We want a powered ankle-foot prosthesis for active below-knee amputees who tire on a passive foot because nothing pushes them off. Wearers weigh up to 130 kg. It has to give 130 N m at push-off, point the toe down 20 degrees by the time it leaves the ground, and move at 250 degrees a second with no load. Half an hour of steady walking mustn't make it shut down, and with a flat battery they must still get home on it. It's worn outdoors, 0 to 45 °C, in rain and splashes (IP24), and will get dropped from 1 m.

On top it takes a standard four-screw modular pyramid receiver. Below it stands on the split-toe carbon foot we already buy: a flat root 7 mm thick, sloping 13 degrees down to the toe, with two 6.6 mm holes 26 mm apart, where its top face is 45 mm off the floor. It touches the floor 155 mm ahead of the ankle. The battery pack is our partner's: 18 V, cells lying across, carried in front, with its own latch and button. Without battery, footshell and sock I want 1.7 kg, at most 240 mm high and, above the foot, 85 mm wide and 65 mm behind the pylon line, so it goes under trousers.

We'll sell about 500 a year. Aim for 5,000 euros in parts and assembly, and 120,000 euros for all tooling. We're a usual small orthopaedic device firm: our own machining, electronics and assembly, with outside suppliers for castings, forgings, sheet metal, plastics, rubber, printing, heat treatment and grinding. We don't lay up carbon ourselves.

**Design reasoning**

**What the ankle has to carry**

There are two load cases. At push-off the drive gives 130 N m. When the heaviest wearer stands on the toe, 130 kg × 9.81 = 1,275 N acts 155 mm ahead of the ankle, which makes just over 197 N m. A motor sized for the second case would be dead weight for most of the day. So the drive is sized for 130 N m, and a hard stop at neutral takes what goes beyond it. That stop is also meant to get the wearer home on a flat battery.

**Where a 70 mm motor can go**

A 200 W brushless motor, 30 mm in diameter, is 70 mm long with its encoder. Laid across the ankle it leaves 15 mm of the 85 mm width for a reducer and both bearings. In line above a ball screw it gives 74 + 72 + 22 + 70 + 31.5 = 270 mm of height, against 240. So motor and screw stand side by side, joined by a toothed belt. With the motor behind the screw, the drive would reach 31.5 + 35.6 + 15 = 82 mm back, against 65. The motor therefore hangs ahead of the screw, between two frame plates 36 mm apart, and the battery sits in front.

**From 18 volts to 130 N m**

The screw has a lead of 2 mm and pulls a lever of 37.5 mm. The belt runs from 12 to 36 teeth. Together that is 2π × 37.5 / 2 × 3 = 353 to 1. At 980 rpm/V the motor runs at 17,640 rpm, so the ankle turns at 300 degrees a second without load.

The true lever is shortest at full plantarflexion, 36.6 mm, so the pull is 130 / 0.0366 = 3.6 kN. The motor then gives 0.41 N m at 92 % efficiency, of 0.76 N m peak. Its lasting 0.12 N m makes 39 N m at the ankle. An opposed pair of 10 × 26 × 8 angular contact bearings takes the thrust: 0.26 × 3.6 = 0.94 kN equivalent, against 2.15 kN static.

The drive hangs on trunnions and rocks by less than a degree over the stroke of 14.3 mm. A rubber bumper ends the nut's travel.

**A spring between ram and foot**

A rigid link would pass each heel strike straight into the screw's balls. Instead the ram pulls the tail of a rocker that swings freely on the ankle axle, and the rocker's nose presses on a hairpin leaf spring clamped to the foot bracket. At an estimated 2,900 N m/rad the spring gives 2.6 degrees at 130 N m. Two encoders read that difference, and 0.1 degree stands for 5 N m.

A carbon leaf would be lighter, but we would have to buy in its lay-up and tool for 500 pieces. Hardened stainless 420 can be milled from bar. At the tip of the bend the leaf is 8.1 mm thick and 28 wide: 3.1 kN × 44 mm / (28 × 8.1² / 6) is about 450 MPa, and the curve raises that on the inside. This piece needs a fatigue test first.

**Axle, bracket and stop**

One hardened tube of 18 mm is pressed into both cheeks of the foot bracket, and rocker and frames run on it in PTFE-lined bushes. Each trunnion bush sees 1.8 kN / (18 × 6) = 17 MPa. Such bushes add only 1 mm of wall round the shaft.

The stop lies 33.5 mm ahead of the axle, so 197 N m press on it with 5.9 kN. A polyurethane pad of 33 × 19 mm takes that at 9.5 MPa, and a pocket walls it in for two thirds of its thickness.

The bracket sits on the foot's root with two M6 bolts. The toe load levers the foot about the bracket's front edge and pulls each bolt with about 1.8 kN.

**Frame and pyramid**

The frames are 11 mm thick at the root of the arms that carry the stop block, and pocketed down to a 3.5 mm web elsewhere. A casting would need a tool and is weaker, so they are milled from 7075 plate. The pockets hold the power board on one side and the control board on the other.

The pyramid cap is Custom 465, a stainless steel that is milled soft and then aged to about 49 HRC, because set screws bear on its faces. Its neck is 13 mm across with a recess in it: 197 N m / 346 mm³ = 570 MPa nominal, and an estimated 1,070 in its corners. Hardened 420 yields at 1,250, only 1.17 times that, and is too brittle to be trusted beyond it in a stumble. Custom 465 yields at 1,500 and is tougher, but costs more. Titanium would save mass, but is softer under the screws and yields at some 880.

**Making 500 a year**

The tooling budget rules out forging dies and moulds with slides. Aluminium pieces are milled, turned or laser-cut from 7075. Pins are turned, hardened and ground 420. The six kinds of cover are moulded in PC-ABS, chosen for its toughness in a drop, in tools that simply open and shut. This asks for draft on the walls, and for a main cover whose hem slopes 3 degrees where the mould halves meet. Bellows, motor pads, stop pad and heel wedge have small moulds; flat seals are cut from sheet. Motor, screw, bearings, bushes, belt, connectors and foot are bought.

**Heat, water and wires**

Two soft silicone pads lead the motor's heat into the frames at about 1 K/W, so the covers need no vents. In 45 °C air the frames still reach an estimated 80 °C, too hot to touch, so bare metal must be shielded before release. Seals close the gap round the pyramid and over its wings. The connector's tails are potted, and plugs that face up on the two side boards are sealed. Below, floor, guard and flashings lap and drain.

The ankle's angle sensor sits in a cap on the frame and reads a magnet on the axle's end, so no wire crosses the joint. Only the motor's leads move. At over 40 A in push-off they need a 50 A plug. Each signal lead has its own number of ways, from 3 to 14, so none can be swapped.

**Assembly and service**

Spring, clamp and rocker go onto the bracket with the screws loose. The drive is built on the bench, where slots let the motor move 1 mm to tension the belt, and is pinned to the rocker. The frames close round its trunnions, then the chilled axle is pressed through and the spring's screws are tightened. Pyramid, boards, covers and foot follow. Four screws release the main cover. The ram's pin is held by a clip.

**Check against the brief**

- 130 N m: to be tested. The motor gives it with 0.41 of its 0.76 N m, but the spring's fatigue life isn't proven.
- 20 degrees: met in travel, 22 with the load off at toe-off. Whether push-off leaves time for it has to be worked out from the motor's speed under load.
- 250 degrees a second: met, 300 without load at 18 V.
- 240 mm high: met, 216.
- 85 mm wide: met, 74 over the ankle caps.
- 65 mm to the rear: met, 55.5.
- Fits: met on the foot, with two M6 bolts 26 mm apart on a 13 degree seat. The pyramid has to be tried in a standard receiver, the mount with the partner's pack.
- 1.7 kg: missed. The pieces add up to about 1.95 kg; steel in spring and pyramid accounts for most of the excess. Even a carbon spring wouldn't save the 250 g by itself, and it needs a bought lay-up and a tool: can you accept 1.95 kg?
- 130 kg wearer: to be tested. The pyramid's neck has the thinnest margin. Its corners begin to yield at 1,500 / 1,070 = 1.4 times the load of standing on the toe. The whole section yields only at 487 mm³ (its plastic modulus) × 1,500 MPa = 730 N m, which is 3.7 times that load and leaves room for a stumble. But if the neck breaks the wearer falls, so before release the cap must pass the static and cyclic loads of ISO 10328 for this weight.
- Half an hour's walking, and 45 °C: to be tested. Level walking asks an estimated 36 N m rms of the 39; full push-off in every stride asks 41, which relies on the silicone pads, with the motor's thermistor as guard.
- Flat battery: to be tested. The stop carries the wearer, and shorted windings damp the joint.
- IP24, 0 °C and the 1 m drop: to be tested.
- Cost: not costed. The bought foot, metal from stock and slide-free moulds serve it, but parts and assembly must still be priced against 5,000 euros, and tooling against 120,000.

Ball screw and bushes are wearing parts, with an estimated life of some three million steps at full push-off. The ram's eye bush falls short: it sees 3.6 kN / (12 × 15) = 20 MPa, against 18 for that life, and must get longer.

design.py (build123d, millimetres) builds the pieces and their assembly, and ends with product, the parts list, where each made piece names the folder of its shop programs. Its other words: bodies: what moves as one, the first standing still; joins: how the copies of a body hold; joints: a tree, each at 0 in the pose drawn; after: joints that move first; stops: copies that meet at the end of a range; loops: pins that close a linkage; couples: gears, screws, belts and cables; springs: their two ends; cables: drawn only; order: each copy with the way it comes from, and how far; show: about six seconds of the product at work; in_place: wound, tied or threaded where it sits; carries: the load of its use; yearly: how many are made in a year; spec: the ratings, loads, sizes and flows of such a product; drives: what moves each axis; tools: tool points with their payload; unit: two parts of one bought reducer or screw. Part 1 of 3:

FILE: design.py
"""Powered ankle-foot prosthesis: a series elastic ankle on a split-toe foot, without battery, sock and footshell."""

import math

from build123d import *


def sin(angle):
    return math.sin(math.radians(angle))


def cos(angle):
    return math.cos(math.radians(angle))


def polar(radius, angle, centre=(0, 0)):
    return centre[0] + radius * cos(angle), centre[1] + radius * sin(angle)


def turn(point, angle):
    return point[0] * cos(angle) - point[1] * sin(angle), point[0] * sin(angle) + point[1] * cos(angle)


# ---- Linkage. x runs across, y to the toe; pairs are (y, z), measured from the ankle axis.
ANKLE_Z = 74
PLANTARFLEXION = 22
WIND_UP = (-2.6, 1)  # the rocker against the series spring, at 130 N m of push-off and 50 N m of heel strike
LEVER, LEVER_DROP = 37.5, 5
TRUNNION = (-31.5, 72)
RAM_PIN = polar(LEVER, 180 + LEVER_DROP)
DRIVE_LENGTH = math.dist(TRUNNION, RAM_PIN)
DRIVE_LEAN = math.degrees(math.atan2(TRUNNION[0] - RAM_PIN[0], TRUNNION[1] - RAM_PIN[1]))

# ---- Threads and fits
PITCH = {2.5: 0.45, 3: 0.5, 4: 0.7, 5: 0.8, 6: 1}
CLEARANCE = {2.5: 2.9, 3: 3.4, 4: 4.5, 5: 5.5, 6: 6.6}
SUNK_HEAD = 2.24
LEAD_IN, PRESS, SLIP = 0.4, 0.02, 0.02

# ---- Foot, in the plane of the bracket's seat
SEAT_SLOPE, SEAT_DROP = 13, 36
FOOT_REAR, FOOT_TIP = -36, 183.5
FOOT_OUTLINE = [(25, FOOT_REAR), (27.5, 10), (30.2, 56), (32.5, 100), (33.2, 122), (32.1, 142), (27.8, 157), (20.6, 170.5), (11.5, 180), (1.25, FOOT_TIP)]
TOE_SLOT, TOE_SLOT_START = 2.6, 40
ROOT_THICK, MID_THICK, TOE_THICK = 7, 5, 3.2
ROOT_END, MID_START, MID_END = 20, 78, 114
TOE_RADIUS, TOE_TURN = 70, 30
TOE_START = (ANKLE_Z - SEAT_DROP * cos(SEAT_SLOPE) - TOE_RADIUS * (1 - cos(SEAT_SLOPE)) - TOE_THICK) / sin(SEAT_SLOPE)
FOOT_BOLTS = [(-16, 99.5), (16, 99.5)]
MOUNT_BOLTS = [(-13, -27), (13, -27)]
WASHER_D, WASHER_THICK = 18, 1.6
HEEL_THICK, HEEL_FRONT, HEEL_ARCH_START = 5.5, 111, 84
ARCH_RADIUS, HEEL_SLOPE, HEEL_RADIUS, HEEL_TURN = 110, 8.3, 45, 30
HEEL_OUTLINE = [(29, HEEL_FRONT), (28, 50), (26.5, 0), (25, -24), (18, -40), (1.25, -47)]
HEEL_SLOT_END = 20
NUT_SLEEVE_D, NUT_SLEEVE, NUT_FLANGE_D, NUT_FLANGE, NUT_FLATS = 9, 5, 16, 2, 13
WEDGE_WIDTH, WEDGE_FRONT, WEDGE_REAR = 44, 62, 30

# ---- Series spring, rocker and foot bracket
SPRING_WIDTH, SPRING_TIP = 28, 89.5
NOSE_RADIUS, NOSE_LIFT, NOSE_INNER, NOSE_SHIFT, SPRING_OPENING = 14.5, 4, 8.1, 1.7, 8  # the inner arc is set back, so that the tip is thickest
ROOT_REAR, ROOT_FRONT, ROOT_PAD = -10.5, 20, 6
ROOT_SCREWS = [(x, y) for x in (-7.5, 7.5) for y in (-5, 8)]
ROOT_HOLE_EDGE, CLAMP_THICK, CLAMP_NOSE, CLAMP_TAPER, CLAMP_LIP = 0.4, 8, 4, 7, 1
LOWER_LEG = [(31, 1.1, 4.6), (44, 2.7, 2.7), (59, 3.7, 4.4)]  # y, lift off the bed and thickness, which follows the bending moment
EYE_Y, EYE_NECK, NECK_END, SPRING_EYE, SPRING_SLOT, SLOT_CORNER, LEAF_BLEND, EYE_BLEND = 40, 5.4, 62, 9, 10.6, 2.6, 30, 14
BASE_THICK = 6
SPRING_BED = -SEAT_DROP + BASE_THICK
NOSE = (SPRING_TIP - NOSE_RADIUS, SPRING_BED + NOSE_LIFT + NOSE_RADIUS)
LEG_FACE = NOSE[0] * sin(SPRING_OPENING) + NOSE[1] * cos(SPRING_OPENING) + NOSE_RADIUS
ROCKER_WIDTH, HUB_RADIUS, TAIL_RADIUS, TAIL_BLEND, BLADE_RADIUS, BLADE_WIDTH, BLADE_BOSS, FORK_GAP, FORK_DEPTH = 27, 14, 10, 8, 9.7, 11.4, 8.6, 15.2, 13
ROCKER_TAIL, ROCKER_NOSE = polar(LEVER, 180 + LEVER_DROP + SEAT_SLOPE + SPRING_OPENING), (EYE_Y, LEG_FACE - EYE_NECK / 2)
SPRING_PIN = turn(ROCKER_NOSE, -SPRING_OPENING)
ROCKER_WINDOW, ROCKER_WINDOW_D = (0.53 * ROCKER_NOSE[0], 0.53 * ROCKER_NOSE[1]), 9
CHEEK_IN, CHEEK_OUT = 14.6, 20.5
BRACKET_REAR, BRACKET_FRONT, BOSS_FRONT, BOSS_THICK, BOSS_CORNER, BOSS_GAP = -35, 26, -18, 12, 7.5, 15
HORN_REAR, HORN_FRONT, HORN_TOP, HORN_KNEE, CHEEK_BACK = 24, 38, 14, 11, 169
CHEEK_WINDOWS = [((14, -17), 14), ((21, 1), 7), ((-5, -21), 10)]
BRIDGE_HALF, BRIDGE_FRONT, BRIDGE_THICK = 20.5, 43, 7
STOP_Y = (HORN_REAR + BRIDGE_FRONT) / 2
BRIDGE_SCREWS = [(side * (CHEEK_IN + CHEEK_OUT) / 2, y) for side in (-1, 1) for y in (HORN_REAR + 3.8, HORN_FRONT - 3.8)]
PAD_SIZE, PAD_POCKET, PAD_CORNER, PAD_PLAY = (33, 19, 3), 2, 3.2, 0.1  # polyurethane of 95 Shore A, walled in for two thirds of its height

# ---- Ankle axle
AXLE_D, AXLE_UNDER, AXLE_PRESS, AXLE_BORE, AXLE_LEAD = 18, 0.01, 0.04, 14, 1.5  # ground to h6
AXLE_SEAT_D = AXLE_D - AXLE_UNDER - AXLE_PRESS
BUSH_BORE, BUSH_D, BUSH_FLANGE_D, BUSH_FLANGE = 18.03, 20, 26, 1  # the bore of a wrapped bush once it is pressed in
ROCKER_BUSH, ANKLE_BUSH, TRUNNION_BUSH, JOURNAL = 12, 9, 6, 9.2
AXLE_END = CHEEK_OUT + JOURNAL
MAGNET_D, MAGNET_THICK, MAGNET_BOSS_D, MAGNET_BOSS = 6, 2.5, 9, 1.4
HOLDER_D, HOLDER_FLANGE, HOLDER_SPIGOT, HOLDER_PLAY = 17, 1.5, 4, 0.06
PIN_D, PIN_PLAY, PIN_BUSH_D, PIN_BORE, PIN_BORE_DEPTH = 12, 0.03, 14, 9, 24  # clevis pins
PIN_HEAD_D, PIN_HEAD, CLIP_GROOVE_D, CLIP_GROOVE, CLIP_D, CLIP_THICK, PIN_END = 14, 1.5, 8, 1.1, 16, 1, 1.6  # DIN 6799
TRUNNION_SEAT_D, TRUNNION_SEAT, TRUNNION_EDGE, TRUNNION_ROOT, TRUNNION_RECESS_D, TRUNNION_RECESS = 8, 9, 0.3, 0.6, 14, 3

# ---- Drive, along the ball screw from the trunnion axis
MOTOR_TEETH, SCREW_TEETH, BELT_PITCH, BELT_WIDTH, BELT_BACK = 12, 36, 3, 9, 1.2  # HTD 3M, 147 long
BELT_CENTRES = 35.64
PITCH_LINE, GROOVE_D, GROOVE_DEPTH, TOOTH_TIP, BELT_TOOTH_D, BELT_TOOTH = 0.38, 1.85, 1.28, 0.35, 1.74, 1.17  # HTD 3M
BOND = 0.03  # play of a seat for retaining compound
SCREW_D, SCREW_LEAD, SCREW_END, JOURNAL_D, COLLAR_D, COLLAR = 12, 2, -45, 10, 13, 3  # the screw's tip stays clear of the ram's floor when the nut squeezes the bumper
NUT_TOP, NUT_D, NUT_BODY, NUT_THREAD, NUT_NOSE = -24, 22, 18, 18, 8
THRUST_D, THRUST_WIDTH, THRUST_SEAT = 26, 8, 6.3
THRUST_TOP = THRUST_SEAT + 2 * THRUST_WIDTH
DECK_TOP, DECK_THICK, DECK_REAR_RADIUS, DECK_FRONT_RADIUS = 22, 4, 20.5, 15.2  # the bearings stand proud of the deck by more than their tolerance, so that the retainer clamps them
MOTOR_FACE = DECK_TOP - DECK_THICK
HOUSING_HALF, HOUSING_CORNER, HOUSING_WAIST, HOUSING_FOOT, SPIGOT_END = 16.9, 9, 4, -7, -11
SPIGOT_D, SPIGOT_BORE, SCREW_PASSAGE, THRUST_RELIEF_D, THRUST_RELIEF = 27, 23.5, 14, 21, 0.6
MOTOR_D, MOTOR_LENGTH, MOTOR_PILOT, MOTOR_PCD, MOTOR_SHAFT, SHAFT_FLAT, SHAFT_LENGTH = 30, 64, 12, 22, 5, 2, 22
ENCODER_D, ENCODER_LENGTH, HEAD_SINK = 24, 6, 1.8
BELT_SLACKEN, BELT_TAKE_UP = 0.6, 0.4  # the motor's travel in its slots
MOTOR_SCREWS = [polar(MOTOR_PCD / 2, angle, (0, BELT_CENTRES)) for angle in (0, 90, 180)]
RETAINER_D, RETAINER_BORE, RETAINER_THICK = 38, 22, 2
RETAINER_SCREWS = [polar(15.5, angle) for angle in (45, 135, 225, 315)]
PULLEY_HUB_D, PULLEY_HUB, PULLEY_FLANGE_D, PULLEY_FLANGE, PULLEY_FACE = 14.5, 2.5, 36.5, 1, 10
PULLEY_TOP = THRUST_TOP + PULLEY_HUB + PULLEY_FLANGE + PULLEY_FACE
NUT_WELL_D, NUT_WELL, LOCK_NUT = 20, 2.5, 6.8
NUT_SEAT = PULLEY_TOP - NUT_WELL
SCREW_SHOULDER, SCREW_TOP = NUT_SEAT - 0.5, NUT_SEAT + LOCK_NUT + 0.4
PINION_HUB_D, PINION_HUB = 14, 4.8
KEY_WIDTH, KEY_LENGTH, KEYWAY_TO = 3, 8, 6.4  # DIN 6885
CAP_WALL, CAP_ROOM, CAP_FRONT_ROOM, CAP_SHOULDER, CAP_RIDGE, RIDGE_ROOM = 1.3, 19.2, 9, 14.3, 19.2, 8.6
CAP_POST, CAP_POST_D, CAP_BLEND = 23, 5.6, 0.7
RAM_TOP = DRIVE_LENGTH + NUT_TOP - NUT_BODY
EYE_RADIUS = NUT_D / 2
EYE_WIDTH, EYE_FLATS, RAM_BORE, RAM_FLOOR, RAM_SOCKET = 14.4, 12.5, 13, 14.5, 11.5
EYE_BUSH, BUMPER_THICK = 15, 2.5  # the bumper is rubber of 90 Shore A
BELLOWS_WALL, BELLOWS_CUFF, BELLOWS_ROOT, BELLOWS_CREST, BELLOWS_FOLDS, BELLOWS_GRIP = 0.8, 4, 12, 14.7, 5, 0.4
BELLOWS_END = NUT_TOP - NUT_BODY - 5
GUARD_HALF, GUARD_REAR, GUARD_FRONT, GUARD_NOTCH, GUARD_THICK = 17.5, 5, 50.5, 13.5, 1
MOTOR_PAD_WIDTH, MOTOR_PAD_LENGTH, MOTOR_PAD_TOP, MOTOR_PAD_SQUEEZE = 18, 38, 3, 0.4  # soft gap filler between motor and frame, from under the motor's face

# ---- Shank frame: levels across x, then the side view
FRAME_IN, RELIEF_OUT, WEB_OUT, EAR_IN, TRUNNION_OUT, BOSS_OUT, FRAME_OUT = 18, 21, 21.5, 21.6, 23, 23.5, 29
FRAME_FRONT, FRAME_REAR, FRAME_TOP = 16, -26, 110.5
EAR_RADIUS, EAR_FRONT, EAR_TOP, EAR_RELIEF, TRUNNION_RADIUS = 19, 22, 22, 17.5, 12.2
PILOT_D, PILOT, LEAD_CHANNEL_HALF, LEAD_CHANNEL_FOOT, LEAD_CHANNEL_FLOOR = 26.8, 1, 3.3, 14, 26.5  # for the ankle cap and the encoder's lead
RIB_REAR, RAIL_BOTTOM, REAR_RIB_BOTTOM, REAR_RIB_FRONT, REAR_RIB_BACK = 9, 95, 82.5, -8.5, -30.5
TRUNNION_SHOULDER, SHOULDER_FILLET, TRUNNION_PAD_FOOT = 85.5, 7, 57
DECK_RELIEF, GUIDE_RELIEF, FRAME_CORNER = (-7, 87), 99.5, 3.2
LOWER_WINDOW, UPPER_WINDOW, GROMMET_WALL = ((0.3, 26.3), (16.6, 8.2)), ((1.5, 91.1), (13.6, 7.6)), 0.6  # place and size: each passes its plug
CAP_SCREWS, CAP_DOWEL, CAP_SCREW_X = (5, -20), -11, 25
GUIDE_SCREWS = [(11.5, 105), (-2.5, 105)]
WALL_SCREWS = (54, 92)
BOARD_SCREWS, BOARD_BOSS = [(-19, 29), (4.5, 56.5), (-18, 76.5)], 5
ANKLE_CAP_SCREWS = [(-17.7, 6.5), (17.7, 6.5)]
BLOCK_REAR, BLOCK_FRONT, BLOCK_BOTTOM, BLOCK_TOP, ARM_FRONT = 20, 40, 22, 43, 38.5
ARM_ROOT, ARM_FILLET = (29, 33.5), 6  # the corner of the arm's root, which has the frame's full thickness
LIP_FRONT, LIP_TOP, LIP_ROOT = 44.5, 25, 28
BLOCK_SCREWS, BLOCK_DOWELS = [(24.5, 38), (33.5, 28)], [(24.5, 28), (33.5, 38)]
CHIN_SCREWS = [(-9, 36), (9, 36)]

# ---- Pyramid cap, from its underside. The male pyramid has the sizes of the modular four-screw receiver standard.
PYRAMID_TOP, PYRAMID_HEIGHT, PYRAMID_FLATS, PYRAMID_D, PYRAMID_ANGLE, NECK_RADIUS, NECK_FILLET = 31.5, 12, 17, 19, 15, 4, 1.5
DOME_RADIUS, DOME_D, DOME_TOP_D, DOME_LAND, DOME_RIM, PYRAMID_EDGE = 25, 36.8, 22.6, 12, 1, 0.3
RECESS_D, RECESS_DEPTH = 7.2, 10
HOLLOWS = [(29, 11), (22, 14.5)]  # diameter and height of the steps under the dome
GAUGE_SIZE = (8, 16, 0.3)
LAND_HALF, LAND_FRONT, LAND_CORNER = 18.8, 21.6, 19.3
WING_HALF, WING_FRONT, WING_TOP, WING_CORNER = 31, 17.6, 4, 5
SADDLE_HALF, SADDLE_TOP, CHANNEL_HALF, CHANNEL_TOP, BROW, CAP_SCREW_SEAT = 19.8, 8.5, 15.5, 5.5, 8.5, 3

# ---- Covers
WALL, DRAFT = 2, 1
COVER_TOP, COVER_SLOPE, COVER_EDGE, COVER_WAIST, NOTCH_RADIUS, NOTCH_EDGE = 124, 2, 11, -16, 19.1, 1.2
COVER_ROWS = [(12, 33.7, -50, 2), (30, 33.7, -53, 2.15), (48, 33.8, -54.6, 2.25), (66, 34.7, -55.3, 2.3), (84, 35.4, -55.5, 2.3), (104, 35.4, -55.5, 2.3), (128, 35.4, -55.5, 2.3)]
COVER_BROW = [(FRAME_FRONT, 118.5), (LAND_CORNER - 1, 119.5)]
COVER_HEM, HEM_SLOPE, FLOOR, FLOOR_BLEND, FLOOR_FRONT, RAM_SLOT = 19.6, 3, 1.5, 1, -28.4, (-35, 13)  # the hem rises to the rear, as the mould shuts off along it
COVER_POSTS = [((12, 30), 31.6), ((12, 84), 33.3)]
NOTCH_SEAL_RADIUS, NOTCH_SEAL_THICK, WING_SEAL_THICK, WING_SEAL_HOOK, SEAL_SQUEEZE = 23, 1.5, 4, 3, 0.5
BAY_FACE = FRAME_FRONT + WALL
BAY_HALF_TOP, BAY_HALF_BOTTOM, BULGE_CENTRE, BULGE_RADIUS, BULGE_TOP, BAY_NOTCH = 34.6, 33.7, 5, 20, 95, 11.3
BULGE_BLEND, ROOF_BLEND = 2, 1
LUG_IN, LUG_OUT, LUG_TOP = 27, 33, 116
SHELF_TOP, SHELF_FRONT, SHELF_HALF, SHELF_SIDE, SHELF_CORNER, SHELF_ROUND = 48, 52, 33.7, (31.3, 36), (24.8, 48.6), 9
SHELF_SCREW = 35.7
SHELF_PEGS, PEG_D = [(-3.8, 30.5), (3.8, 30.5)], 2
WINDOW_X, WINDOW_Y, WINDOW_SIZE, WINDOW_BEVEL = 9.9, 26.9, (6.8, 6.4), 0.6
CHIN_ROWS = [(16, 0.9, -0.6, -2.4), (26, 0.55, -0.6, -1.8), (36, 0.25, -0.6, -1.2), (46, 0, -0.6, -0.6)]  # height, and inset of the sides, the front and its corners
CATCH_THICK, CATCH_TONGUE, CATCH_RAMP, CATCH_RAMP_ANGLE, CATCH_RETURN, CATCH_RETURN_ANGLE = 0.5, 4.8, 3.2, 38, 3, -20
CATCH_REAR, CATCH_ROOT, CATCH_BAR, CATCH_FRONT, CATCH_SLIT = 27.5, 38.5, 40, 48, 0.8  # the arms' roots bear on the stop block
CATCH_ARM, CATCH_ARM_ANGLE, CATCH_BEND = 8.4, 13, 2
GUIDE_IN, GUIDE_THICK, GUIDE_TIP, GUIDE_POINT, GUIDE_LAND, GUIDE_TOP, GUIDE_BEVEL = 16, 3, 29.5, 3.5, 0.4, 117.5, 0.6
GUIDE_BOTTOM, GUIDE_TAIL = 100, -6
HOOK_THICK, HOOK_TIP = 2, 28.5
HOOK_NOTCH = (23.5, 26, 113.5)
LATCH_PIN, STOP_PIN = (20.5, 114), (19, 105)
DOCK_SIZE, DOCK_BOTTOM, DOCK_SCREWS, DOCK_CONTACTS = (25, 7.5, 21), 95.2, [(-14.5, 97.4), (14.5, 97.4)], (2.2, 3.9, 6.3, 7.7)
DOCK_MOUTH, DOCK_PLATE, DOCK_TAIL, TAIL_ROWS = 13.5, 3.5, 2.5, (2.5, -2.5)  # the solder tails lie in a pocket in its back
DOCK_POCKET, SEALANT_WALL, SEALANT_LAP = (22, DOCK_PLATE, 8), 0.6, 1.5
ANKLE_CAP_RADIUS, ANKLE_CAP_HEIGHT, ANKLE_CAP_WALL, HOOD_WIDTH, HOOD_TOP, LUG_RADIUS = 15, 8.1, 1.5, 11.8, 19.7, 3.4
FLASHING_HALF, FLASHING_FOOT, FLASHING_TOP, DRAIN = 19, 16, 22, 1.6

# ---- Boards, as seen from the right
BOARD_THICK, ENCODER_BOARD_THICK, ENCODER_BOARD_D, ENCODER_KEY = 1.6, 1, 26.2, 14.8
BOARD_OUTLINE = [(-28.5, 25), (-8.5, 25), (-8.5, 37), (8.3, 37), (8.3, 76), (-7, 76), (-7, 80.5), (-28.5, 80.5)]
BRIDGE_WING = [(-28.5, 58), (-33, 56), (-33, 33), (-28.5, 31)]  # the power board alone has it
SUPPLY_AT, SUPPLY_PIN_REACH, SUPPLY_PIN_D = (0.9, 76), 13.2, 1.9
PHASES_AT, PHASE_PIN_REACH, PHASE_PIN_D, PHASE_PITCH = (-0.4, 41.5), 10, 2.4, 4.5
SUPPLY_PINS = [(x - SUPPLY_AT[0], SUPPLY_AT[1] - SUPPLY_PIN_REACH) for x in (2.5, -2.5)]
PHASE_PINS = [(x - PHASES_AT[0], PHASES_AT[1] + PHASE_PIN_REACH) for x in (PHASE_PITCH, 0, -PHASE_PITCH)]
LINK_AT, SENSORS_AT, DATA_AT, GAUGE_AT, ENCODER_AT = (-27.7, 65), (2, 37.8), (4.8, 75.2), (-3, 75.2), (-9.3, 31)
VIBRATOR_AT, ENCODER_SOCKET = (-22, 40), 10
HEAT_PAD, HEAT_PAD_THICK = ((-16.5, 44), (20, 20)), 2.3  # soft gap filler, squeezed to 2

SHANK = Pos(0, 0, ANKLE_Z)
SEAT = SHANK * Rot(-SEAT_SLOPE, 0, 0)
FOOT = SEAT * Pos(0, 0, -SEAT_DROP)
LEG = SEAT * Rot(-SPRING_OPENING, 0, 0)
DRIVE = SHANK * Pos(0, *TRUNNION) * Rot(-DRIVE_LEAN, 0, 0)
CAP = SHANK * Pos(0, 0, FRAME_TOP)
RIGHT, LEFT, FORWARD, DOWN = Rot(0, 90, 0), Rot(0, -90, 0), Rot(-90, 0, 0), Rot(180, 0, 0)
FACING = {1: RIGHT, -1: LEFT}
UPWARD, DOWNWARD = (Align.CENTER, Align.CENTER, Align.MIN), (Align.CENTER, Align.CENTER, Align.MAX)


# ---- Features that many pieces share. Holes run down from the current locations.
def drilled(d, depth):
    Cylinder(d / 2, depth, align=DOWNWARD, mode=Mode.SUBTRACT)


def tapped(d, depth, through=False):
    drilled(d, depth)
    if not through:
        drilled(d - PITCH[d], depth + 2 * PITCH[d])


def countersunk(d, depth):
    drilled(CLEARANCE[d], depth)
    Cone(d / 2, d * SUNK_HEAD / 2, d * (SUNK_HEAD - 1) / 2, align=DOWNWARD, mode=Mode.SUBTRACT)


def lead_in(d, size=LEAD_IN):
    Cone(d / 2, d / 2 + size, size, align=DOWNWARD, mode=Mode.SUBTRACT)


def turned(outline):
    """A body of revolution about z from its half section of (radius, z) points."""
    with BuildPart() as part:
        with BuildSketch(Plane.XZ):
            Polygon(*outline, align=None)
        revolve(axis=Axis.Z)
    return part.part


def ring(bore, outside, width, edge=0):
    a, b = bore / 2, outside / 2
    if not edge:
        return turned([(a, 0), (b, 0), (b, width), (a, width)])
    return turned([(a + edge, 0), (b - edge, 0), (b, edge), (b, width - edge), (b - edge, width), (a + edge, width), (a, width - edge), (a, edge)])


def rounded(corners):
    """A face from (x, y) or (x, y, radius) corners."""
    with BuildSketch() as sketch:
        with BuildLine():
            Polyline(*(corner[:2] for corner in corners), close=True)
        make_face()
        for corner in (corner for corner in corners if len(corner) > 2):
            fillet(sketch.vertices().sort_by_distance(corner[:2])[0], corner[2])
    face = sketch.face()
    return face if face.normal_at().Z > 0 else -face


def tangents(a, radius_a, b, radius_b):
    """Where the two outer tangents touch two circles: on a and b to the right of the way from a to b, then on b and a to the left."""
    way = math.degrees(math.atan2(b[1] - a[1], b[0] - a[0]))
    spread = math.degrees(math.acos((radius_a - radius_b) / math.dist(a, b)))
    return [polar(radius_a, way - spread, a), polar(radius_b, way - spread, b), polar(radius_b, way + spread, b), polar(radius_a, way + spread, a)]


def teardrop(a, radius_a, b, radius_b):
    way = math.degrees(math.atan2(b[1] - a[1], b[0] - a[0]))
    p, q, r, s = tangents(a, radius_a, b, radius_b)
    with BuildSketch() as sketch:
        with BuildLine():
            Line(p, q)
            ThreePointArc(q, polar(radius_b, way, b), r)
            Line(r, s)
            ThreePointArc(s, polar(-radius_a, way, a), p)
        make_face()
    return sketch.face()


# ---- Foot
def foot_plan(outline, slot_end):
    """A plate's plan from its right edge, with the slot that runs in from the last point."""
    left = [(-x, y) for x, y in outline]
    with BuildSketch() as sketch:
        with BuildLine():
            way = Vector(outline[1]) - Vector(outline[0])
            Spline(*outline, tangents=[way.normalized(), (-1, 0)])
            Spline(*left, tangents=[Vector(-way.X, way.Y).normalized(), (1, 0)])
            Line(outline[0], left[0])
            Line(outline[-1], left[-1])
        make_face()
        fillet([sketch.vertices().sort_by_distance(corner)[0] for corner in (outline[0], left[0])], 8)
        with Locations((0, (slot_end + outline[-1][1]) / 2)):
            SlotCenterToCenter(abs(outline[-1][1] - slot_end), TOE_SLOT, rotation=90, mode=Mode.SUBTRACT)
    return sketch.sketch


def foot_side():
    centre, past = (TOE_START, TOE_RADIUS), FOOT_REAR - 2
    with BuildSketch() as sketch:
        with BuildLine():
            Polyline((TOE_START, 0), (past, 0), (past, -ROOT_THICK), (ROOT_END, -ROOT_THICK), (MID_START, -MID_THICK), (MID_END, -MID_THICK), (TOE_START, -TOE_THICK))
            top, sole = CenterArc(centre, TOE_RADIUS, -90, TOE_TURN), CenterArc(centre, TOE_RADIUS + TOE_THICK, -90, TOE_TURN)
            Line(top @ 1, sole @ 1)
        make_face()
    return sketch.sketch


def make_foot_plate():
    with BuildPart() as part:
        extrude(Plane.YZ * foot_side(), amount=40, both=True)
        extrude(foot_plan(FOOT_OUTLINE, TOE_SLOT_START), amount=20, both=True, mode=Mode.INTERSECT)
        with Locations(*FOOT_BOLTS, *MOUNT_BOLTS):
            drilled(CLEARANCE[6], ROOT_THICK)
    return part.part


def heel_side():
    """Flat under the foot plate, an arch, a straight run and the curl that meets the floor."""
    bend = SEAT_SLOPE + HEEL_SLOPE
    arch = (HEEL_ARCH_START, -MID_THICK - ARCH_RADIUS)
    crest = polar(ARCH_RADIUS, 90 + bend, arch)
    height = (FOOT * Pos(0, *crest)).position.Z
    run = (height - HEEL_THICK - HEEL_RADIUS * (1 - cos(HEEL_SLOPE))) / sin(HEEL_SLOPE)
    curl = polar(HEEL_RADIUS, 90 + bend, polar(-run, bend, crest))
    with BuildSketch() as sketch:
        with BuildLine():
            ends = []
            for depth in (0, HEEL_THICK):
                front = CenterArc(arch, ARCH_RADIUS - depth, 90, bend)
                rear = CenterArc(curl, HEEL_RADIUS + depth, bend - 90, -HEEL_TURN)
                Line(front @ 1, rear @ 0)
                ends.append((Line(front @ 0, (HEEL_FRONT + 2, -MID_THICK - depth)) @ 1, rear @ 1))
            Line(ends[0][0], ends[1][0])
            Line(ends[0][1], ends[1][1])
        make_face()
    return sketch.sketch


def make_heel_plate():
    with BuildPart() as part:
        extrude(Plane.YZ * heel_side(), amount=40, both=True)
        extrude(foot_plan(HEEL_OUTLINE, HEEL_SLOT_END), amount=70, both=True, mode=Mode.INTERSECT)
        with Locations(*((x, y, -MID_THICK) for x, y in FOOT_BOLTS)):
            drilled(NUT_SLEEVE_D + 0.1, HEEL_THICK)
    return part.part


def make_heel_wedge():
    with BuildPart() as part:
        with BuildSketch() as side:
            add(rounded([(WEDGE_REAR, -MID_THICK), (WEDGE_FRONT, -MID_THICK), (WEDGE_FRONT, -MID_THICK - 5), (WEDGE_REAR, -MID_THICK - 16)]))
            add(foot_side(), mode=Mode.SUBTRACT)
            add(heel_side(), mode=Mode.SUBTRACT)
        extrude(Plane.YZ * side.faces().sort_by(SortBy.AREA)[-1], amount=WEDGE_WIDTH / 2, both=True)
    return part.part


FOOT_NUT = [(3, -NUT_FLANGE), (NUT_FLANGE_D / 2, -NUT_FLANGE), (NUT_FLANGE_D / 2, 0), (NUT_SLEEVE_D / 2, 0), (NUT_SLEEVE_D / 2, NUT_SLEEVE - LEAD_IN), (NUT_SLEEVE_D / 2 - LEAD_IN, NUT_SLEEVE), (3, NUT_SLEEVE)]


def make_foot_nut():
    with BuildPart() as part:
        add(turned(FOOT_NUT))
        Box(NUT_FLATS, NUT_FLANGE_D + 2, 4 * NUT_SLEEVE, mode=Mode.INTERSECT)
    return part.part


# ---- Ankle
def spring_profile():
    hollow, bed = (NOSE[0] - NOSE_SHIFT, NOSE[1]), SPRING_BED
    under, over = [(y, bed + lift) for y, lift, thick in LOWER_LEG], [(y, bed + lift + thick) for y, lift, thick in LOWER_LEG]
    neck = [turn(corner, -SPRING_OPENING) for corner in ((EYE_Y, LEG_FACE), (EYE_Y, LEG_FACE - EYE_NECK), (NECK_END, LEG_FACE - EYE_NECK))]
    with BuildSketch() as sketch:
        with BuildLine():
            outside, inside = (ThreePointArc(tangents(low, 0, centre, radius)[1], polar(radius, 0, centre), tangents(high, 0, centre, radius)[2])
                               for low, high, centre, radius in ((under[-1], neck[0], NOSE, NOSE_RADIUS), (over[-1], neck[-1], hollow, NOSE_INNER)))
            Polyline(inside @ 0, *reversed(over), (ROOT_FRONT, bed + ROOT_PAD), (ROOT_REAR, bed + ROOT_PAD), (ROOT_REAR, bed), (ROOT_FRONT, bed), *under, outside @ 0)
            Polyline(outside @ 1, *neck, inside @ 1)
        make_face()
        fillet([sketch.vertices().sort_by_distance(corner)[0] for corner in (*under, *over, neck[-1])], LEAF_BLEND)
        with Locations(SPRING_PIN):
            Circle(SPRING_EYE)
        fillet([sketch.vertices().sort_by_distance(turn((EYE_Y + SPRING_EYE, ROCKER_NOSE[1] + side * EYE_NECK / 2), -SPRING_OPENING))[0] for side in (1, -1)], EYE_BLEND)
    return sketch.sketch


def make_series_spring():
    """A tapered hairpin leaf of 2,900 N m/rad: its root is clamped to the bracket, and the rocker presses its forked eye down."""
    with BuildPart() as part:
        extrude(Plane.YZ * spring_profile(), amount=SPRING_WIDTH / 2, both=True)
        with BuildSketch(), Locations((0, SPRING_PIN[0])):
            RectangleRounded(FORK_GAP, 2 * SPRING_SLOT, SLOT_CORNER)
        extrude(amount=2 * SPRING_EYE, both=True, mode=Mode.SUBTRACT)
        for side, facing in FACING.items():
            with Locations(Pos(side * SPRING_WIDTH / 2, *SPRING_PIN) * facing):
                drilled(2 * SPRING_EYE + 2, (SPRING_WIDTH - ROCKER_WIDTH) / 2)
                drilled(PIN_D, SPRING_WIDTH)
            with Locations(Pos(side * ROCKER_WIDTH / 2, *SPRING_PIN) * facing):
                lead_in(PIN_D)
        with Locations(*(face for x, y in ROOT_SCREWS for face in (Pos(x, y, SPRING_BED + ROOT_PAD), Pos(x, y, SPRING_BED) * DOWN))):
            drilled(CLEARANCE[5], ROOT_PAD)
            lead_in(CLEARANCE[5], ROOT_HOLE_EDGE)
    return part.part


def make_spring_clamp():
    """Holds the threads, and presses the spring's root onto its bed ahead of the holes, so that the leaf hardly bends there."""
    side_view = rounded([(ROOT_REAR, 0, CLAMP_LIP), (ROOT_FRONT, 0, CLAMP_LIP), (ROOT_FRONT, CLAMP_NOSE, 1), (ROOT_FRONT - CLAMP_TAPER, CLAMP_THICK, 3), (ROOT_REAR, CLAMP_THICK, 1)])
    with BuildPart() as part:
        extrude(Plane.YZ * side_view, amount=SPRING_WIDTH / 2, both=True)
        with Locations(*((x, y, CLAMP_THICK) for x, y in ROOT_SCREWS)):
            tapped(5, CLAMP_THICK, through=True)
    return part.part


def make_rocker():
    """Swings freely on the axle: the ram pulls its forked tail, and its nose is pinned in the spring's eye."""
    with BuildPart() as part:
        with BuildSketch(Plane.YZ) as tail:
            add(teardrop((0, 0), TAIL_RADIUS, ROCKER_TAIL, TAIL_RADIUS))
            Circle(HUB_RADIUS)
            fillet([corner for corner in tail.vertices() if corner.X < 0 and abs(Vector(corner).length - HUB_RADIUS) < 0.01], TAIL_BLEND)
        extrude(amount=ROCKER_WIDTH / 2, both=True)
        extrude(Plane.YZ * teardrop((0, 0), HUB_RADIUS, ROCKER_NOSE, BLADE_RADIUS), amount=BLADE_WIDTH / 2, both=True)
        with Locations(Pos(0, *ROCKER_NOSE) * RIGHT):
            Cylinder(BLADE_BOSS, EYE_WIDTH)
        with BuildSketch(), Locations((0, ROCKER_TAIL[0] - FORK_GAP / 2)):
            RectangleRounded(FORK_GAP, 2 * FORK_DEPTH + FORK_GAP, 5.2)
        extrude(amount=LEVER, both=True, mode=Mode.SUBTRACT)
        for side, facing in FACING.items():
            for at, d, width in (((0, 0), BUSH_D, ROCKER_WIDTH), (ROCKER_TAIL, PIN_D, ROCKER_WIDTH), (ROCKER_NOSE, PIN_BUSH_D, EYE_WIDTH)):
                with Locations(Pos(side * width / 2, *at) * facing):
                    drilled(d, width)
                    lead_in(d)
        with Locations(Pos(BLADE_WIDTH / 2, *ROCKER_WINDOW) * RIGHT):
            drilled(ROCKER_WINDOW_D, BLADE_WIDTH)
    return part.part


def make_foot_bracket():
    """Two cheeks on a base: they hold the axle and rise to the horns of the hard stop."""
    boss_top = -SEAT_DROP + BOSS_THICK
    horn_rear, horn_front = (turn((y, HORN_TOP), SEAT_SLOPE) for y in (HORN_REAR - 1, HORN_FRONT))
    heel = ((HUB_RADIUS - boss_top * sin(CHEEK_BACK)) / cos(CHEEK_BACK), boss_top)
    cheek = [(BRACKET_REAR, -SEAT_DROP, 1), (BRACKET_FRONT, -SEAT_DROP, 3), (*turn((HORN_FRONT, HORN_KNEE), SEAT_SLOPE), 10), horn_front, horn_rear,
             tangents((0, 0), HUB_RADIUS, horn_rear, 0)[3], polar(HUB_RADIUS, CHEEK_BACK), (*heel, 5.5), (BRACKET_REAR, boss_top, 3)]
    with BuildPart() as part:
        with BuildSketch(Plane.YZ):
            add(rounded(cheek))
            Circle(HUB_RADIUS)
        extrude(amount=CHEEK_OUT, both=True)
        with BuildSketch(Plane.XY.offset(boss_top)):
            Rectangle(2 * CHEEK_IN, 100)
        extrude(amount=60, mode=Mode.SUBTRACT)
        with BuildSketch(Plane.XY.offset(SPRING_BED)), Locations((0, BOSS_FRONT + 50)):
            RectangleRounded(2 * CHEEK_IN, 100, BOSS_CORNER)
            Rectangle(BOSS_GAP, 200)
        extrude(amount=BOSS_THICK, mode=Mode.SUBTRACT)
        for side, facing in FACING.items():
            with Locations(Pos(side * CHEEK_OUT, 0, 0) * facing):
                drilled(AXLE_SEAT_D, CHEEK_OUT)
                lead_in(AXLE_SEAT_D)
            for at, d in CHEEK_WINDOWS:
                with Locations(Pos(side * CHEEK_OUT, *at) * facing):
                    drilled(d, CHEEK_OUT)
        with Locations(*((x, y, boss_top) for x, y in MOUNT_BOLTS)):
            tapped(6, BOSS_THICK, through=True)
        with Locations(*(Pos(x, y, -SEAT_DROP) * DOWN for x, y in ROOT_SCREWS)):
            countersunk(5, BASE_THICK)
        with Locations(*(Rot(SEAT_SLOPE, 0, 0) * Pos(x, y, HORN_TOP) for x, y in BRIDGE_SCREWS)):
            tapped(2.5, 6)
    return part.part


def make_stop_bridge():
    with BuildPart() as part:
        with BuildSketch():
            RectangleRounded(2 * BRIDGE_HALF, BRIDGE_FRONT - HORN_REAR, 2)
        extrude(amount=BRIDGE_THICK)
        with Locations(*((x, y - STOP_Y, BRIDGE_THICK) for x, y in BRIDGE_SCREWS)):
            countersunk(2.5, BRIDGE_THICK)
    return part.part


def make_stop_pad():
    with BuildPart() as part:
        with BuildSketch():
            RectangleRounded(*PAD_SIZE[:2], PAD_CORNER)
        extrude(amount=PAD_SIZE[2])
    return part.part


AXLE_LENGTH, HOLDER_TOP = 2 * AXLE_END, HOLDER_FLANGE + MAGNET_BOSS
AXLE_RADIUS, SPIGOT_RADIUS = (AXLE_D - AXLE_UNDER) / 2, (AXLE_BORE - HOLDER_PLAY) / 2
AXLE = [(AXLE_BORE / 2, 0), (AXLE_RADIUS - LEAD_IN, 0), (AXLE_RADIUS, -LEAD_IN), (AXLE_RADIUS, AXLE_LEAD - AXLE_LENGTH), (AXLE_RADIUS - LEAD_IN, -AXLE_LENGTH), (AXLE_BORE / 2, -AXLE_LENGTH)]
MAGNET_HOLDER = [(0, HOLDER_TOP), (MAGNET_BOSS_D / 2, HOLDER_TOP), (MAGNET_BOSS_D / 2, HOLDER_FLANGE), (HOLDER_D / 2, HOLDER_FLANGE), (HOLDER_D / 2, 0), (SPIGOT_RADIUS, 0),
                 (SPIGOT_RADIUS, LEAD_IN - HOLDER_SPIGOT), (SPIGOT_RADIUS - LEAD_IN, -HOLDER_SPIGOT), (0, -HOLDER_SPIGOT)]


def make_axle():
    """One hardened and ground tube, pressed into both cheeks; all four bushes run on it. The fit holds 30 N m and 3.5 kN, against 5 N m of their drag."""
    return turned(AXLE)


def make_magnet_holder():
    """A plug in the axle's end that keeps the encoder's magnet clear of the steel."""
    with BuildPart() as part:
        add(turned(MAGNET_HOLDER))
        with Locations((0, 0, HOLDER_TOP)):
            drilled(MAGNET_D + 0.1, MAGNET_THICK)
    return part.part


PIN_GRIP = ROCKER_WIDTH + 0.2
CLEVIS_PIN = [(0, PIN_HEAD), (PIN_HEAD_D / 2 - LEAD_IN, PIN_HEAD), (PIN_HEAD_D / 2, PIN_HEAD - LEAD_IN), (PIN_HEAD_D / 2, 0), ((PIN_D - PIN_PLAY) / 2, 0), ((PIN_D - PIN_PLAY) / 2, -PIN_GRIP),
              (CLIP_GROOVE_D / 2, -PIN_GRIP), (CLIP_GROOVE_D / 2, -PIN_GRIP - CLIP_GROOVE), ((PIN_D - PIN_PLAY) / 2, -PIN_GRIP - CLIP_GROOVE),
              ((PIN_D - PIN_PLAY) / 2, 0.5 - PIN_GRIP - CLIP_GROOVE - PIN_END), ((PIN_D - PIN_PLAY) / 2 - 0.5, -PIN_GRIP - CLIP_GROOVE - PIN_END), (0, -PIN_GRIP - CLIP_GROOVE - PIN_END)]
TRUNNION_JOURNAL, TRUNNION_SHANK = TRUNNION_OUT - HOUSING_HALF, (TRUNNION_SEAT_D + PRESS) / 2
TRUNNION_SECTION = [(0, TRUNNION_JOURNAL), (AXLE_RADIUS - TRUNNION_EDGE, TRUNNION_JOURNAL), (AXLE_RADIUS, TRUNNION_JOURNAL - TRUNNION_EDGE), (AXLE_RADIUS, 0), (TRUNNION_SHANK, 0),
                    (TRUNNION_SHANK, 0.6 - TRUNNION_SEAT), (TRUNNION_SHANK - 0.3, -TRUNNION_SEAT), (0, -TRUNNION_SEAT)]


def make_clevis_pin():
    with BuildPart() as part:
        add(turned(CLEVIS_PIN))
        with Locations((0, 0, PIN_HEAD)):
            drilled(PIN_BORE, PIN_BORE_DEPTH)
    return part.part


def make_trunnion_pin():
    """A wide, short journal on a shank that is pressed into the drive housing."""
    with BuildPart() as part:
        add(turned(TRUNNION_SECTION))
        fillet([edge for edge in part.edges().filter_by(GeomType.CIRCLE).filter_by_position(Axis.Z, 0, 0) if edge.radius < AXLE_RADIUS - 1], TRUNNION_ROOT)
        with Locations((0, 0, TRUNNION_JOURNAL)):
            drilled(TRUNNION_RECESS_D, TRUNNION_RECESS)
        fillet(part.edges(Select.LAST).filter_by(GeomType.CIRCLE).sort_by(Axis.Z)[0], TRUNNION_ROOT)
    return part.part


# ---- Drive
def make_drive_housing():
    """Holds the thrust bearings and, on a deck with slots that tension the belt, the motor."""
    with BuildPart() as part:
        extrude(Plane.XY.offset(MOTOR_FACE) * teardrop((0, 0), DECK_REAR_RADIUS, (0, BELT_CENTRES), DECK_FRONT_RADIUS), amount=DECK_THICK, dir=(0, 0, 1))
        with BuildSketch(Plane.XY.offset(HOUSING_WAIST)):
            RectangleRounded(2 * HOUSING_HALF, 2 * HOUSING_HALF, HOUSING_CORNER)
        extrude(amount=MOTOR_FACE - HOUSING_WAIST)
        with BuildSketch(Plane.XY.offset(HOUSING_FOOT)):
            Circle(HOUSING_HALF + 2)
            Rectangle(2 * HOUSING_HALF, SPIGOT_D + 1, mode=Mode.INTERSECT)
        extrude(amount=HOUSING_WAIST - HOUSING_FOOT)
        with Locations((0, 0, HOUSING_FOOT)):
            Cylinder(SPIGOT_D / 2, HOUSING_FOOT - SPIGOT_END, align=DOWNWARD)
            drilled(SPIGOT_BORE, HOUSING_FOOT - SPIGOT_END)
        with Locations((0, 0, DECK_TOP)):
            drilled(THRUST_D, DECK_TOP - THRUST_SEAT)
            drilled(THRUST_RELIEF_D, DECK_TOP - THRUST_SEAT + THRUST_RELIEF)
            drilled(SCREW_PASSAGE, DECK_TOP - SPIGOT_END)
            lead_in(THRUST_D, 0.3)
        for side, facing in FACING.items():
            with Locations(Pos(side * HOUSING_HALF, 0, 0) * facing):
                drilled(TRUNNION_SEAT_D, HOUSING_HALF)
                lead_in(TRUNNION_SEAT_D, TRUNNION_ROOT)
        for places, width, depth in (([(0, BELT_CENTRES)], MOTOR_PILOT + 0.1, DECK_THICK), (MOTOR_SCREWS, CLEARANCE[3], DECK_THICK), (MOTOR_SCREWS, 6.1, HEAD_SINK)):
            with BuildSketch(Plane.XY.offset(DECK_TOP)), Locations(*((x, y + (BELT_TAKE_UP - BELT_SLACKEN) / 2) for x, y in places)):
                SlotCenterToCenter(BELT_SLACKEN + BELT_TAKE_UP, width, rotation=90)
            extrude(amount=-depth, mode=Mode.SUBTRACT)
        with Locations(*((x, y, DECK_TOP) for x, y in RETAINER_SCREWS)):
            tapped(2.5, 7)
        with Locations((0, CAP_POST, DECK_TOP)):
            tapped(2.5, DECK_THICK, through=True)
    return part.part


def make_bearing_retainer():
    with BuildPart() as part:
        add(ring(RETAINER_BORE, RETAINER_D, RETAINER_THICK))
        with Locations(*((x, y, RETAINER_THICK) for x, y in RETAINER_SCREWS)):
            countersunk(2.5, RETAINER_THICK)
    return part.part


def tip_radius(teeth):
    return teeth * BELT_PITCH / (2 * math.pi) - PITCH_LINE


def belt_grooves(teeth):
    return [polar(tip_radius(teeth) - GROOVE_DEPTH + GROOVE_D / 2, 360 * k / teeth) for k in range(teeth)]


def toothed(teeth):
    """A pulley's rim: round gaps, deeper than the belt's teeth, between rounded tips."""
    with BuildSketch() as sketch:
        Circle(tip_radius(teeth))
        with Locations(*belt_grooves(teeth)):
            Circle(GROOVE_D / 2, mode=Mode.SUBTRACT)
        fillet([corner for corner in sketch.vertices() if Vector(corner).length > tip_radius(teeth) - 0.01], TOOTH_TIP)
    return sketch.sketch


def make_screw_pulley():
    """Flanged below; the motor's pulley is flanged above."""
    teeth_from = PULLEY_HUB + PULLEY_FLANGE
    with BuildPart() as part:
        Cylinder(PULLEY_HUB_D / 2, PULLEY_HUB, align=UPWARD)
        with Locations((0, 0, PULLEY_HUB)):
            Cylinder(PULLEY_FLANGE_D / 2, PULLEY_FLANGE, align=UPWARD)
        extrude(Plane.XY.offset(teeth_from) * toothed(SCREW_TEETH), amount=PULLEY_FACE, dir=(0, 0, 1))
        with BuildSketch():
            Circle(JOURNAL_D / 2)
            Rectangle(KEYWAY_TO, KEY_WIDTH, align=(Align.MIN, Align.CENTER))
        extrude(amount=teeth_from + PULLEY_FACE, mode=Mode.SUBTRACT)
        with Locations((0, 0, teeth_from + PULLEY_FACE)):
            drilled(NUT_WELL_D, NUT_WELL)
        with Locations(DOWN):
            lead_in(JOURNAL_D, 0.3)
    return part.part

def make_motor_pulley():
    """Bonded to the shaft with retaining compound, which bears 2.5 N m; the set screw on the flat backs it up."""
    with BuildPart() as part:
        extrude(toothed(MOTOR_TEETH), amount=PULLEY_FACE, dir=(0, 0, 1))
        with Locations((0, 0, PULLEY_FACE)):
            Cylinder(PINION_HUB_D / 2, PINION_HUB, align=UPWARD)
        with Locations(DOWN):
            drilled(MOTOR_SHAFT + BOND, PULLEY_FACE + PINION_HUB)
            lead_in(MOTOR_SHAFT + BOND, 0.3)
        with Locations(Pos(PINION_HUB_D / 2, 0, PULLEY_FACE + PINION_HUB / 2) * RIGHT):
            tapped(3, PINION_HUB_D / 2, through=True)
    return part.part


def belt_cap_body(wall):
    """The cap's skin (wall = CAP_WALL) or its room (0): a tray over the belt and a ridge over nut and hub, with an even wall round each corner."""
    with BuildPart() as part:
        for rear, front, top in ((CAP_ROOM, CAP_FRONT_ROOM, CAP_SHOULDER), (RIDGE_ROOM, RIDGE_ROOM, CAP_RIDGE)):
            extrude(teardrop((0, 0), rear + wall, (0, BELT_CENTRES), front + wall), amount=top + wall, dir=(0, 0, 1), taper=DRAFT)
            root = part.edges(Select.NEW)
            fillet(part.faces().sort_by(Axis.Z)[-1].edges(), CAP_BLEND + wall)
        fillet(root, CAP_BLEND + CAP_WALL - wall)
    return part.part


def make_belt_cap():
    top = CAP_RIDGE + CAP_WALL
    with BuildPart() as part:
        add(belt_cap_body(CAP_WALL))
        add(belt_cap_body(0), mode=Mode.SUBTRACT)
        with Locations((0, CAP_POST)):
            Cone(CAP_POST_D / 2, CAP_POST_D / 2 + 0.2, CAP_RIDGE - 4, align=UPWARD)
        with Locations((0, CAP_POST, CAP_RIDGE - 4)):
            Cone(3.8, 3.9, 4, align=UPWARD)
        fillet(part.edges(Select.LAST).filter_by(GeomType.CIRCLE).sort_by(Axis.Z)[-1], CAP_BLEND)
        with Locations((0, CAP_POST, top)):
            Cone(2.5, 2.6, 4, align=DOWNWARD, mode=Mode.SUBTRACT)
            Cone(1.35, 1.6, top, align=DOWNWARD, mode=Mode.SUBTRACT)
    return part.part


def make_ram():
    """A tube on the ball nut that ends in a rod eye."""
    with BuildPart() as part:
        Cylinder(EYE_RADIUS, RAM_TOP, align=UPWARD)
        Sphere(EYE_RADIUS, arc_size2=0, align=None)
        with Locations((0, 0, RAM_TOP)):
            drilled(NUT_THREAD, NUT_NOSE + 1.5)
            drilled(NUT_THREAD - 1, RAM_SOCKET)
            drilled(RAM_BORE, RAM_TOP - RAM_FLOOR)
        for side, facing in FACING.items():
            with Locations((side * (EYE_WIDTH / 2 + EYE_RADIUS), 0, EYE_FLATS)):
                Box(2 * EYE_RADIUS, NUT_D, 30, align=DOWNWARD, mode=Mode.SUBTRACT)
            with Locations(Pos(side * EYE_WIDTH / 2, 0, 0) * facing):
                drilled(PIN_BUSH_D, EYE_WIDTH)
    return part.part


def make_end_bumper():
    return ring(SCREW_PASSAGE + 1, NUT_D, BUMPER_THICK)


def make_splash_guard():
    """Bonded to the motor's end, it shuts the gap between the frames and laps over the main cover's floor."""
    with BuildPart() as part:
        with BuildSketch():
            add(rounded([(GUARD_HALF, GUARD_REAR, 1), (GUARD_HALF, GUARD_FRONT, 1), (-GUARD_HALF, GUARD_FRONT, 1), (-GUARD_HALF, GUARD_REAR, 1)]))
            Circle(GUARD_NOTCH, mode=Mode.SUBTRACT)
            with Locations((0, BELT_CENTRES)):
                Circle(ENCODER_D / 2 + 0.15, mode=Mode.SUBTRACT)
        extrude(amount=GUARD_THICK)
    return part.part


def make_motor_pad():
    """Filled silicone of 3 W/m K, which leads the motor's heat into a frame. Its hollow sticks to the motor; its flat shears by the 0.4 mm that the drive rocks."""
    with BuildPart() as part:
        with BuildSketch():
            Rectangle(FRAME_IN + MOTOR_PAD_SQUEEZE, MOTOR_PAD_WIDTH, align=(Align.MIN, Align.CENTER))
            Circle(MOTOR_D / 2, mode=Mode.SUBTRACT)
        extrude(amount=MOTOR_PAD_LENGTH / 2, both=True)
    return part.part


def bellows_bore():
    start, end = SPIGOT_END - 1, BELLOWS_END + BELLOWS_CUFF + 1
    folds = [(BELLOWS_ROOT if k % 2 else BELLOWS_CREST, start - 2 + (end - start + 2) * k / (2 * BELLOWS_FOLDS - 1)) for k in range(2 * BELLOWS_FOLDS - 1)]
    upper, lower = SPIGOT_D / 2 - BELLOWS_GRIP, NUT_D / 2 - BELLOWS_GRIP
    return [(upper, HOUSING_FOOT), (upper, start), *folds, (lower, end - 1), (lower, BELLOWS_END)]


def make_bellows():
    """As moulded: both cuffs are stretched onto their seats, and bonded."""
    return turned(bellows_bore() + [(r + BELLOWS_WALL * 1.4, z) for r, z in reversed(bellows_bore())])


# ---- Shank
def frame_outline():
    rear_ear, rear_trunnion = tangents(TRUNNION, TRUNNION_RADIUS, (0, 0), EAR_RADIUS)[1::-1]
    shoulder, hip = (FRAME_REAR, TRUNNION_SHOULDER), (EAR_FRONT, 2)
    with BuildSketch() as sketch:
        add(rounded([rear_ear, tangents((0, 0), EAR_RADIUS, hip, 0)[0], (*hip, 10), (EAR_FRONT, BLOCK_BOTTOM, ARM_FILLET), (ARM_FRONT, BLOCK_BOTTOM, 5), (ARM_FRONT, BLOCK_TOP, 5), (FRAME_FRONT, BLOCK_TOP, FRAME_CORNER),
                     (FRAME_FRONT, FRAME_TOP), (FRAME_REAR, FRAME_TOP, 1), (*shoulder, SHOULDER_FILLET), tangents(TRUNNION, TRUNNION_RADIUS, shoulder, 0)[3], rear_trunnion]))
        Circle(EAR_RADIUS)
        with Locations(TRUNNION):
            Circle(TRUNNION_RADIUS)
        for place, size in (LOWER_WINDOW, UPPER_WINDOW):
            with Locations(place):
                RectangleRounded(*size, FRAME_CORNER, mode=Mode.SUBTRACT)
    return sketch.sketch


def frame_half(side):
    """A side plate of the shank: a ribbed web with the ankle's ear, the trunnion's seat and a bay for one board. With 197 N m on the stop, the arm's root sees 140 MPa."""
    r, far, outward = FRAME_CORNER, 60, (side, 0, 0)
    level = lambda x: Plane.YZ.offset(side * x)
    at = lambda x, place: Pos(side * x, *place) * FACING[side]
    (low_y, low_z), (front_y, front_z), (high_y, high_z), b, nose = *BOARD_SCREWS, BOARD_BOSS / 2, BOARD_BOSS / 2 - 0.1
    rail, rib_corner = [(RIB_REAR, RAIL_BOTTOM, r), (REAR_RIB_FRONT, RAIL_BOTTOM, r)], (REAR_RIB_FRONT, REAR_RIB_BOTTOM, r)
    behind_rib = [(REAR_RIB_BACK, REAR_RIB_BOTTOM, 1), (REAR_RIB_BACK, 2 * far), (-far, 2 * far)]
    bay = rounded([(-far, EAR_TOP), (RIB_REAR, EAR_TOP, r), *rail, rib_corner, *behind_rib])
    bosses = [(-far, EAR_TOP), (low_y - b, EAR_TOP, r), (low_y - b, low_z + b, nose), (low_y + b, low_z + b, nose), (low_y + b, EAR_TOP, r), (RIB_REAR, EAR_TOP, r),
              (RIB_REAR, front_z - b, r), (front_y - b, front_z - b, nose), (front_y - b, front_z + b, nose), (RIB_REAR, front_z + b, r), *rail]
    over_trunnion = rounded([*bosses, rib_corner, (high_y + b, REAR_RIB_BOTTOM, r), (high_y + b, high_z - b, nose), (high_y - b, high_z - b, nose), (high_y - b, REAR_RIB_BOTTOM, r), *behind_rib])
    over_web = rounded([*bosses, (REAR_RIB_FRONT, TRUNNION_PAD_FOOT, TRUNNION_RADIUS), (-far, TRUNNION_PAD_FOOT)])
    arm = rounded([(FRAME_FRONT + 1, ARM_ROOT[1], r), (*ARM_ROOT, 4), (ARM_ROOT[0], 0), (far, 0), (far, far), (FRAME_FRONT + 1, far)])
    ear = rounded([(-far, -far), (far, -far), (far, BLOCK_BOTTOM), (BLOCK_REAR - 1, BLOCK_BOTTOM, r), (BLOCK_REAR - 1, EAR_RELIEF, 1), (-far, EAR_RELIEF)])
    top = rounded([(-far, DECK_RELIEF[1]), (*DECK_RELIEF, r), (DECK_RELIEF[0], GUIDE_RELIEF, r), (far, GUIDE_RELIEF), (far, 2 * far), (-far, 2 * far)])
    channel = rounded([(-LEAD_CHANNEL_HALF, LEAD_CHANNEL_FOOT, r), (LEAD_CHANNEL_HALF, LEAD_CHANNEL_FOOT, r), (LEAD_CHANNEL_HALF, EAR_TOP), (-LEAD_CHANNEL_HALF, EAR_TOP)])
    with BuildPart() as part:
        extrude(level(FRAME_IN) * frame_outline(), amount=FRAME_OUT - FRAME_IN, dir=outward)
        for floor, rim, pocket in ((BOSS_OUT, FRAME_OUT, bay), (BOSS_OUT, FRAME_OUT, arm), (TRUNNION_OUT, BOSS_OUT, over_trunnion), (WEB_OUT, TRUNNION_OUT, over_web)):
            extrude(level(floor) * pocket, amount=rim - floor, dir=outward, mode=Mode.SUBTRACT)
        for relief, floor in ((ear, EAR_IN), (top, RELIEF_OUT)):
            extrude(level(FRAME_IN) * relief, amount=floor - FRAME_IN, dir=outward, mode=Mode.SUBTRACT)
        if side > 0:
            extrude(level(LEAD_CHANNEL_FLOOR) * channel, amount=FRAME_OUT - LEAD_CHANNEL_FLOOR, dir=outward, mode=Mode.SUBTRACT)
        for place, x in COVER_POSTS:
            with Locations(at(FRAME_OUT, place)):
                Cylinder(3, x - FRAME_OUT, align=UPWARD)
            with Locations(at(x, place)):
                tapped(3, 7)
        with Locations(at(FRAME_OUT, (0, 0))):
            Cylinder(PILOT_D / 2, PILOT, align=UPWARD)
        for mouth in (at(FRAME_OUT + PILOT, (0, 0)), at(EAR_IN, (0, 0)) * DOWN):
            with Locations(mouth):
                drilled(BUSH_D, FRAME_OUT - EAR_IN)
                lead_in(BUSH_D)
        with Locations(at(FRAME_IN, TRUNNION) * DOWN):
            drilled(BUSH_D, TRUNNION_OUT - FRAME_IN)
            lead_in(BUSH_D)
        with Locations(*(at(BOSS_OUT, place) for place in BOARD_SCREWS)):
            tapped(2.5, BOSS_OUT - FRAME_IN, through=True)
        with Locations(*(at(FRAME_OUT, place) for place in ANKLE_CAP_SCREWS)):
            tapped(2.5, FRAME_OUT - EAR_IN, through=True)
        for places, d in ((BLOCK_SCREWS, CLEARANCE[4]), (BLOCK_DOWELS, 3 + SLIP)):
            with Locations(*(at(FRAME_OUT, place) for place in places)):
                drilled(d, FRAME_OUT - FRAME_IN)
        with Locations(*(at(FRAME_OUT, place) for place in GUIDE_SCREWS)):
            drilled(CLEARANCE[3], FRAME_OUT - RELIEF_OUT)
            drilled(6, 3)
        with Locations(*((side * CAP_SCREW_X, y, FRAME_TOP) for y in CAP_SCREWS)):
            tapped(5, 10.4)
        with Locations((side * CAP_SCREW_X, CAP_DOWEL, FRAME_TOP)):
            drilled(3 - PRESS, 6)
        with Locations(*(Pos(side * CAP_SCREW_X, FRAME_FRONT, z) * FORWARD for z in WALL_SCREWS)):
            tapped(2.5, FRAME_FRONT - RIB_REAR, through=True)
    return part.part


def make_right_frame():
    return frame_half(1)


def make_left_frame():
    return frame_half(-1)


def make_stop_block():
    """Ties the frames together, holds the stop's pad in a pocket and carries shelf and stop cover."""
    side_view = rounded([(BLOCK_REAR, BLOCK_BOTTOM, 1), (LIP_FRONT, BLOCK_BOTTOM, 0.5), (LIP_FRONT, LIP_TOP, 1), (BLOCK_FRONT, LIP_ROOT, 5.2), (BLOCK_FRONT, BLOCK_TOP, 1), (BLOCK_REAR, BLOCK_TOP, 1)])
    with BuildPart() as part:
        extrude(Plane.YZ * side_view, amount=FRAME_IN, both=True)
        with BuildSketch(Plane.XY.offset(BLOCK_BOTTOM)), Locations((0, STOP_Y)):
            RectangleRounded(PAD_SIZE[0] + 2 * PAD_PLAY, PAD_SIZE[1] + 2 * PAD_PLAY, PAD_CORNER + PAD_PLAY)
        extrude(amount=PAD_POCKET, mode=Mode.SUBTRACT)
        for side, facing in FACING.items():
            with Locations(*(Pos(side * FRAME_IN, *place) * facing for place in BLOCK_SCREWS)):
                tapped(4, 8)
            with Locations(*(Pos(side * FRAME_IN, *place) * facing for place in BLOCK_DOWELS)):
                drilled(3 - PRESS, 5)
        with Locations(*(Pos(x, BLOCK_FRONT, z) * FORWARD for x, z in CHIN_SCREWS)):
            tapped(3, 6)
        with Locations((0, SHELF_SCREW, BLOCK_TOP)):
            tapped(2.5, 6)
        with Locations(*((*peg, BLOCK_TOP) for peg in SHELF_PEGS)):
            drilled(PEG_D + 0.2, 2.5)
    return part.part


DOME_TOP = PYRAMID_TOP - PYRAMID_HEIGHT
DOME_CENTRE = DOME_TOP - math.sqrt(DOME_RADIUS ** 2 - DOME_TOP_D ** 2 / 4)
DOME_FOOT = DOME_CENTRE + math.sqrt(DOME_RADIUS ** 2 - DOME_D ** 2 / 4)
NECK_CENTRE = (PYRAMID_FLATS / 2 - (PYRAMID_HEIGHT - NECK_RADIUS) * sin(PYRAMID_ANGLE) / cos(PYRAMID_ANGLE) + NECK_RADIUS / cos(PYRAMID_ANGLE), DOME_TOP + NECK_RADIUS)
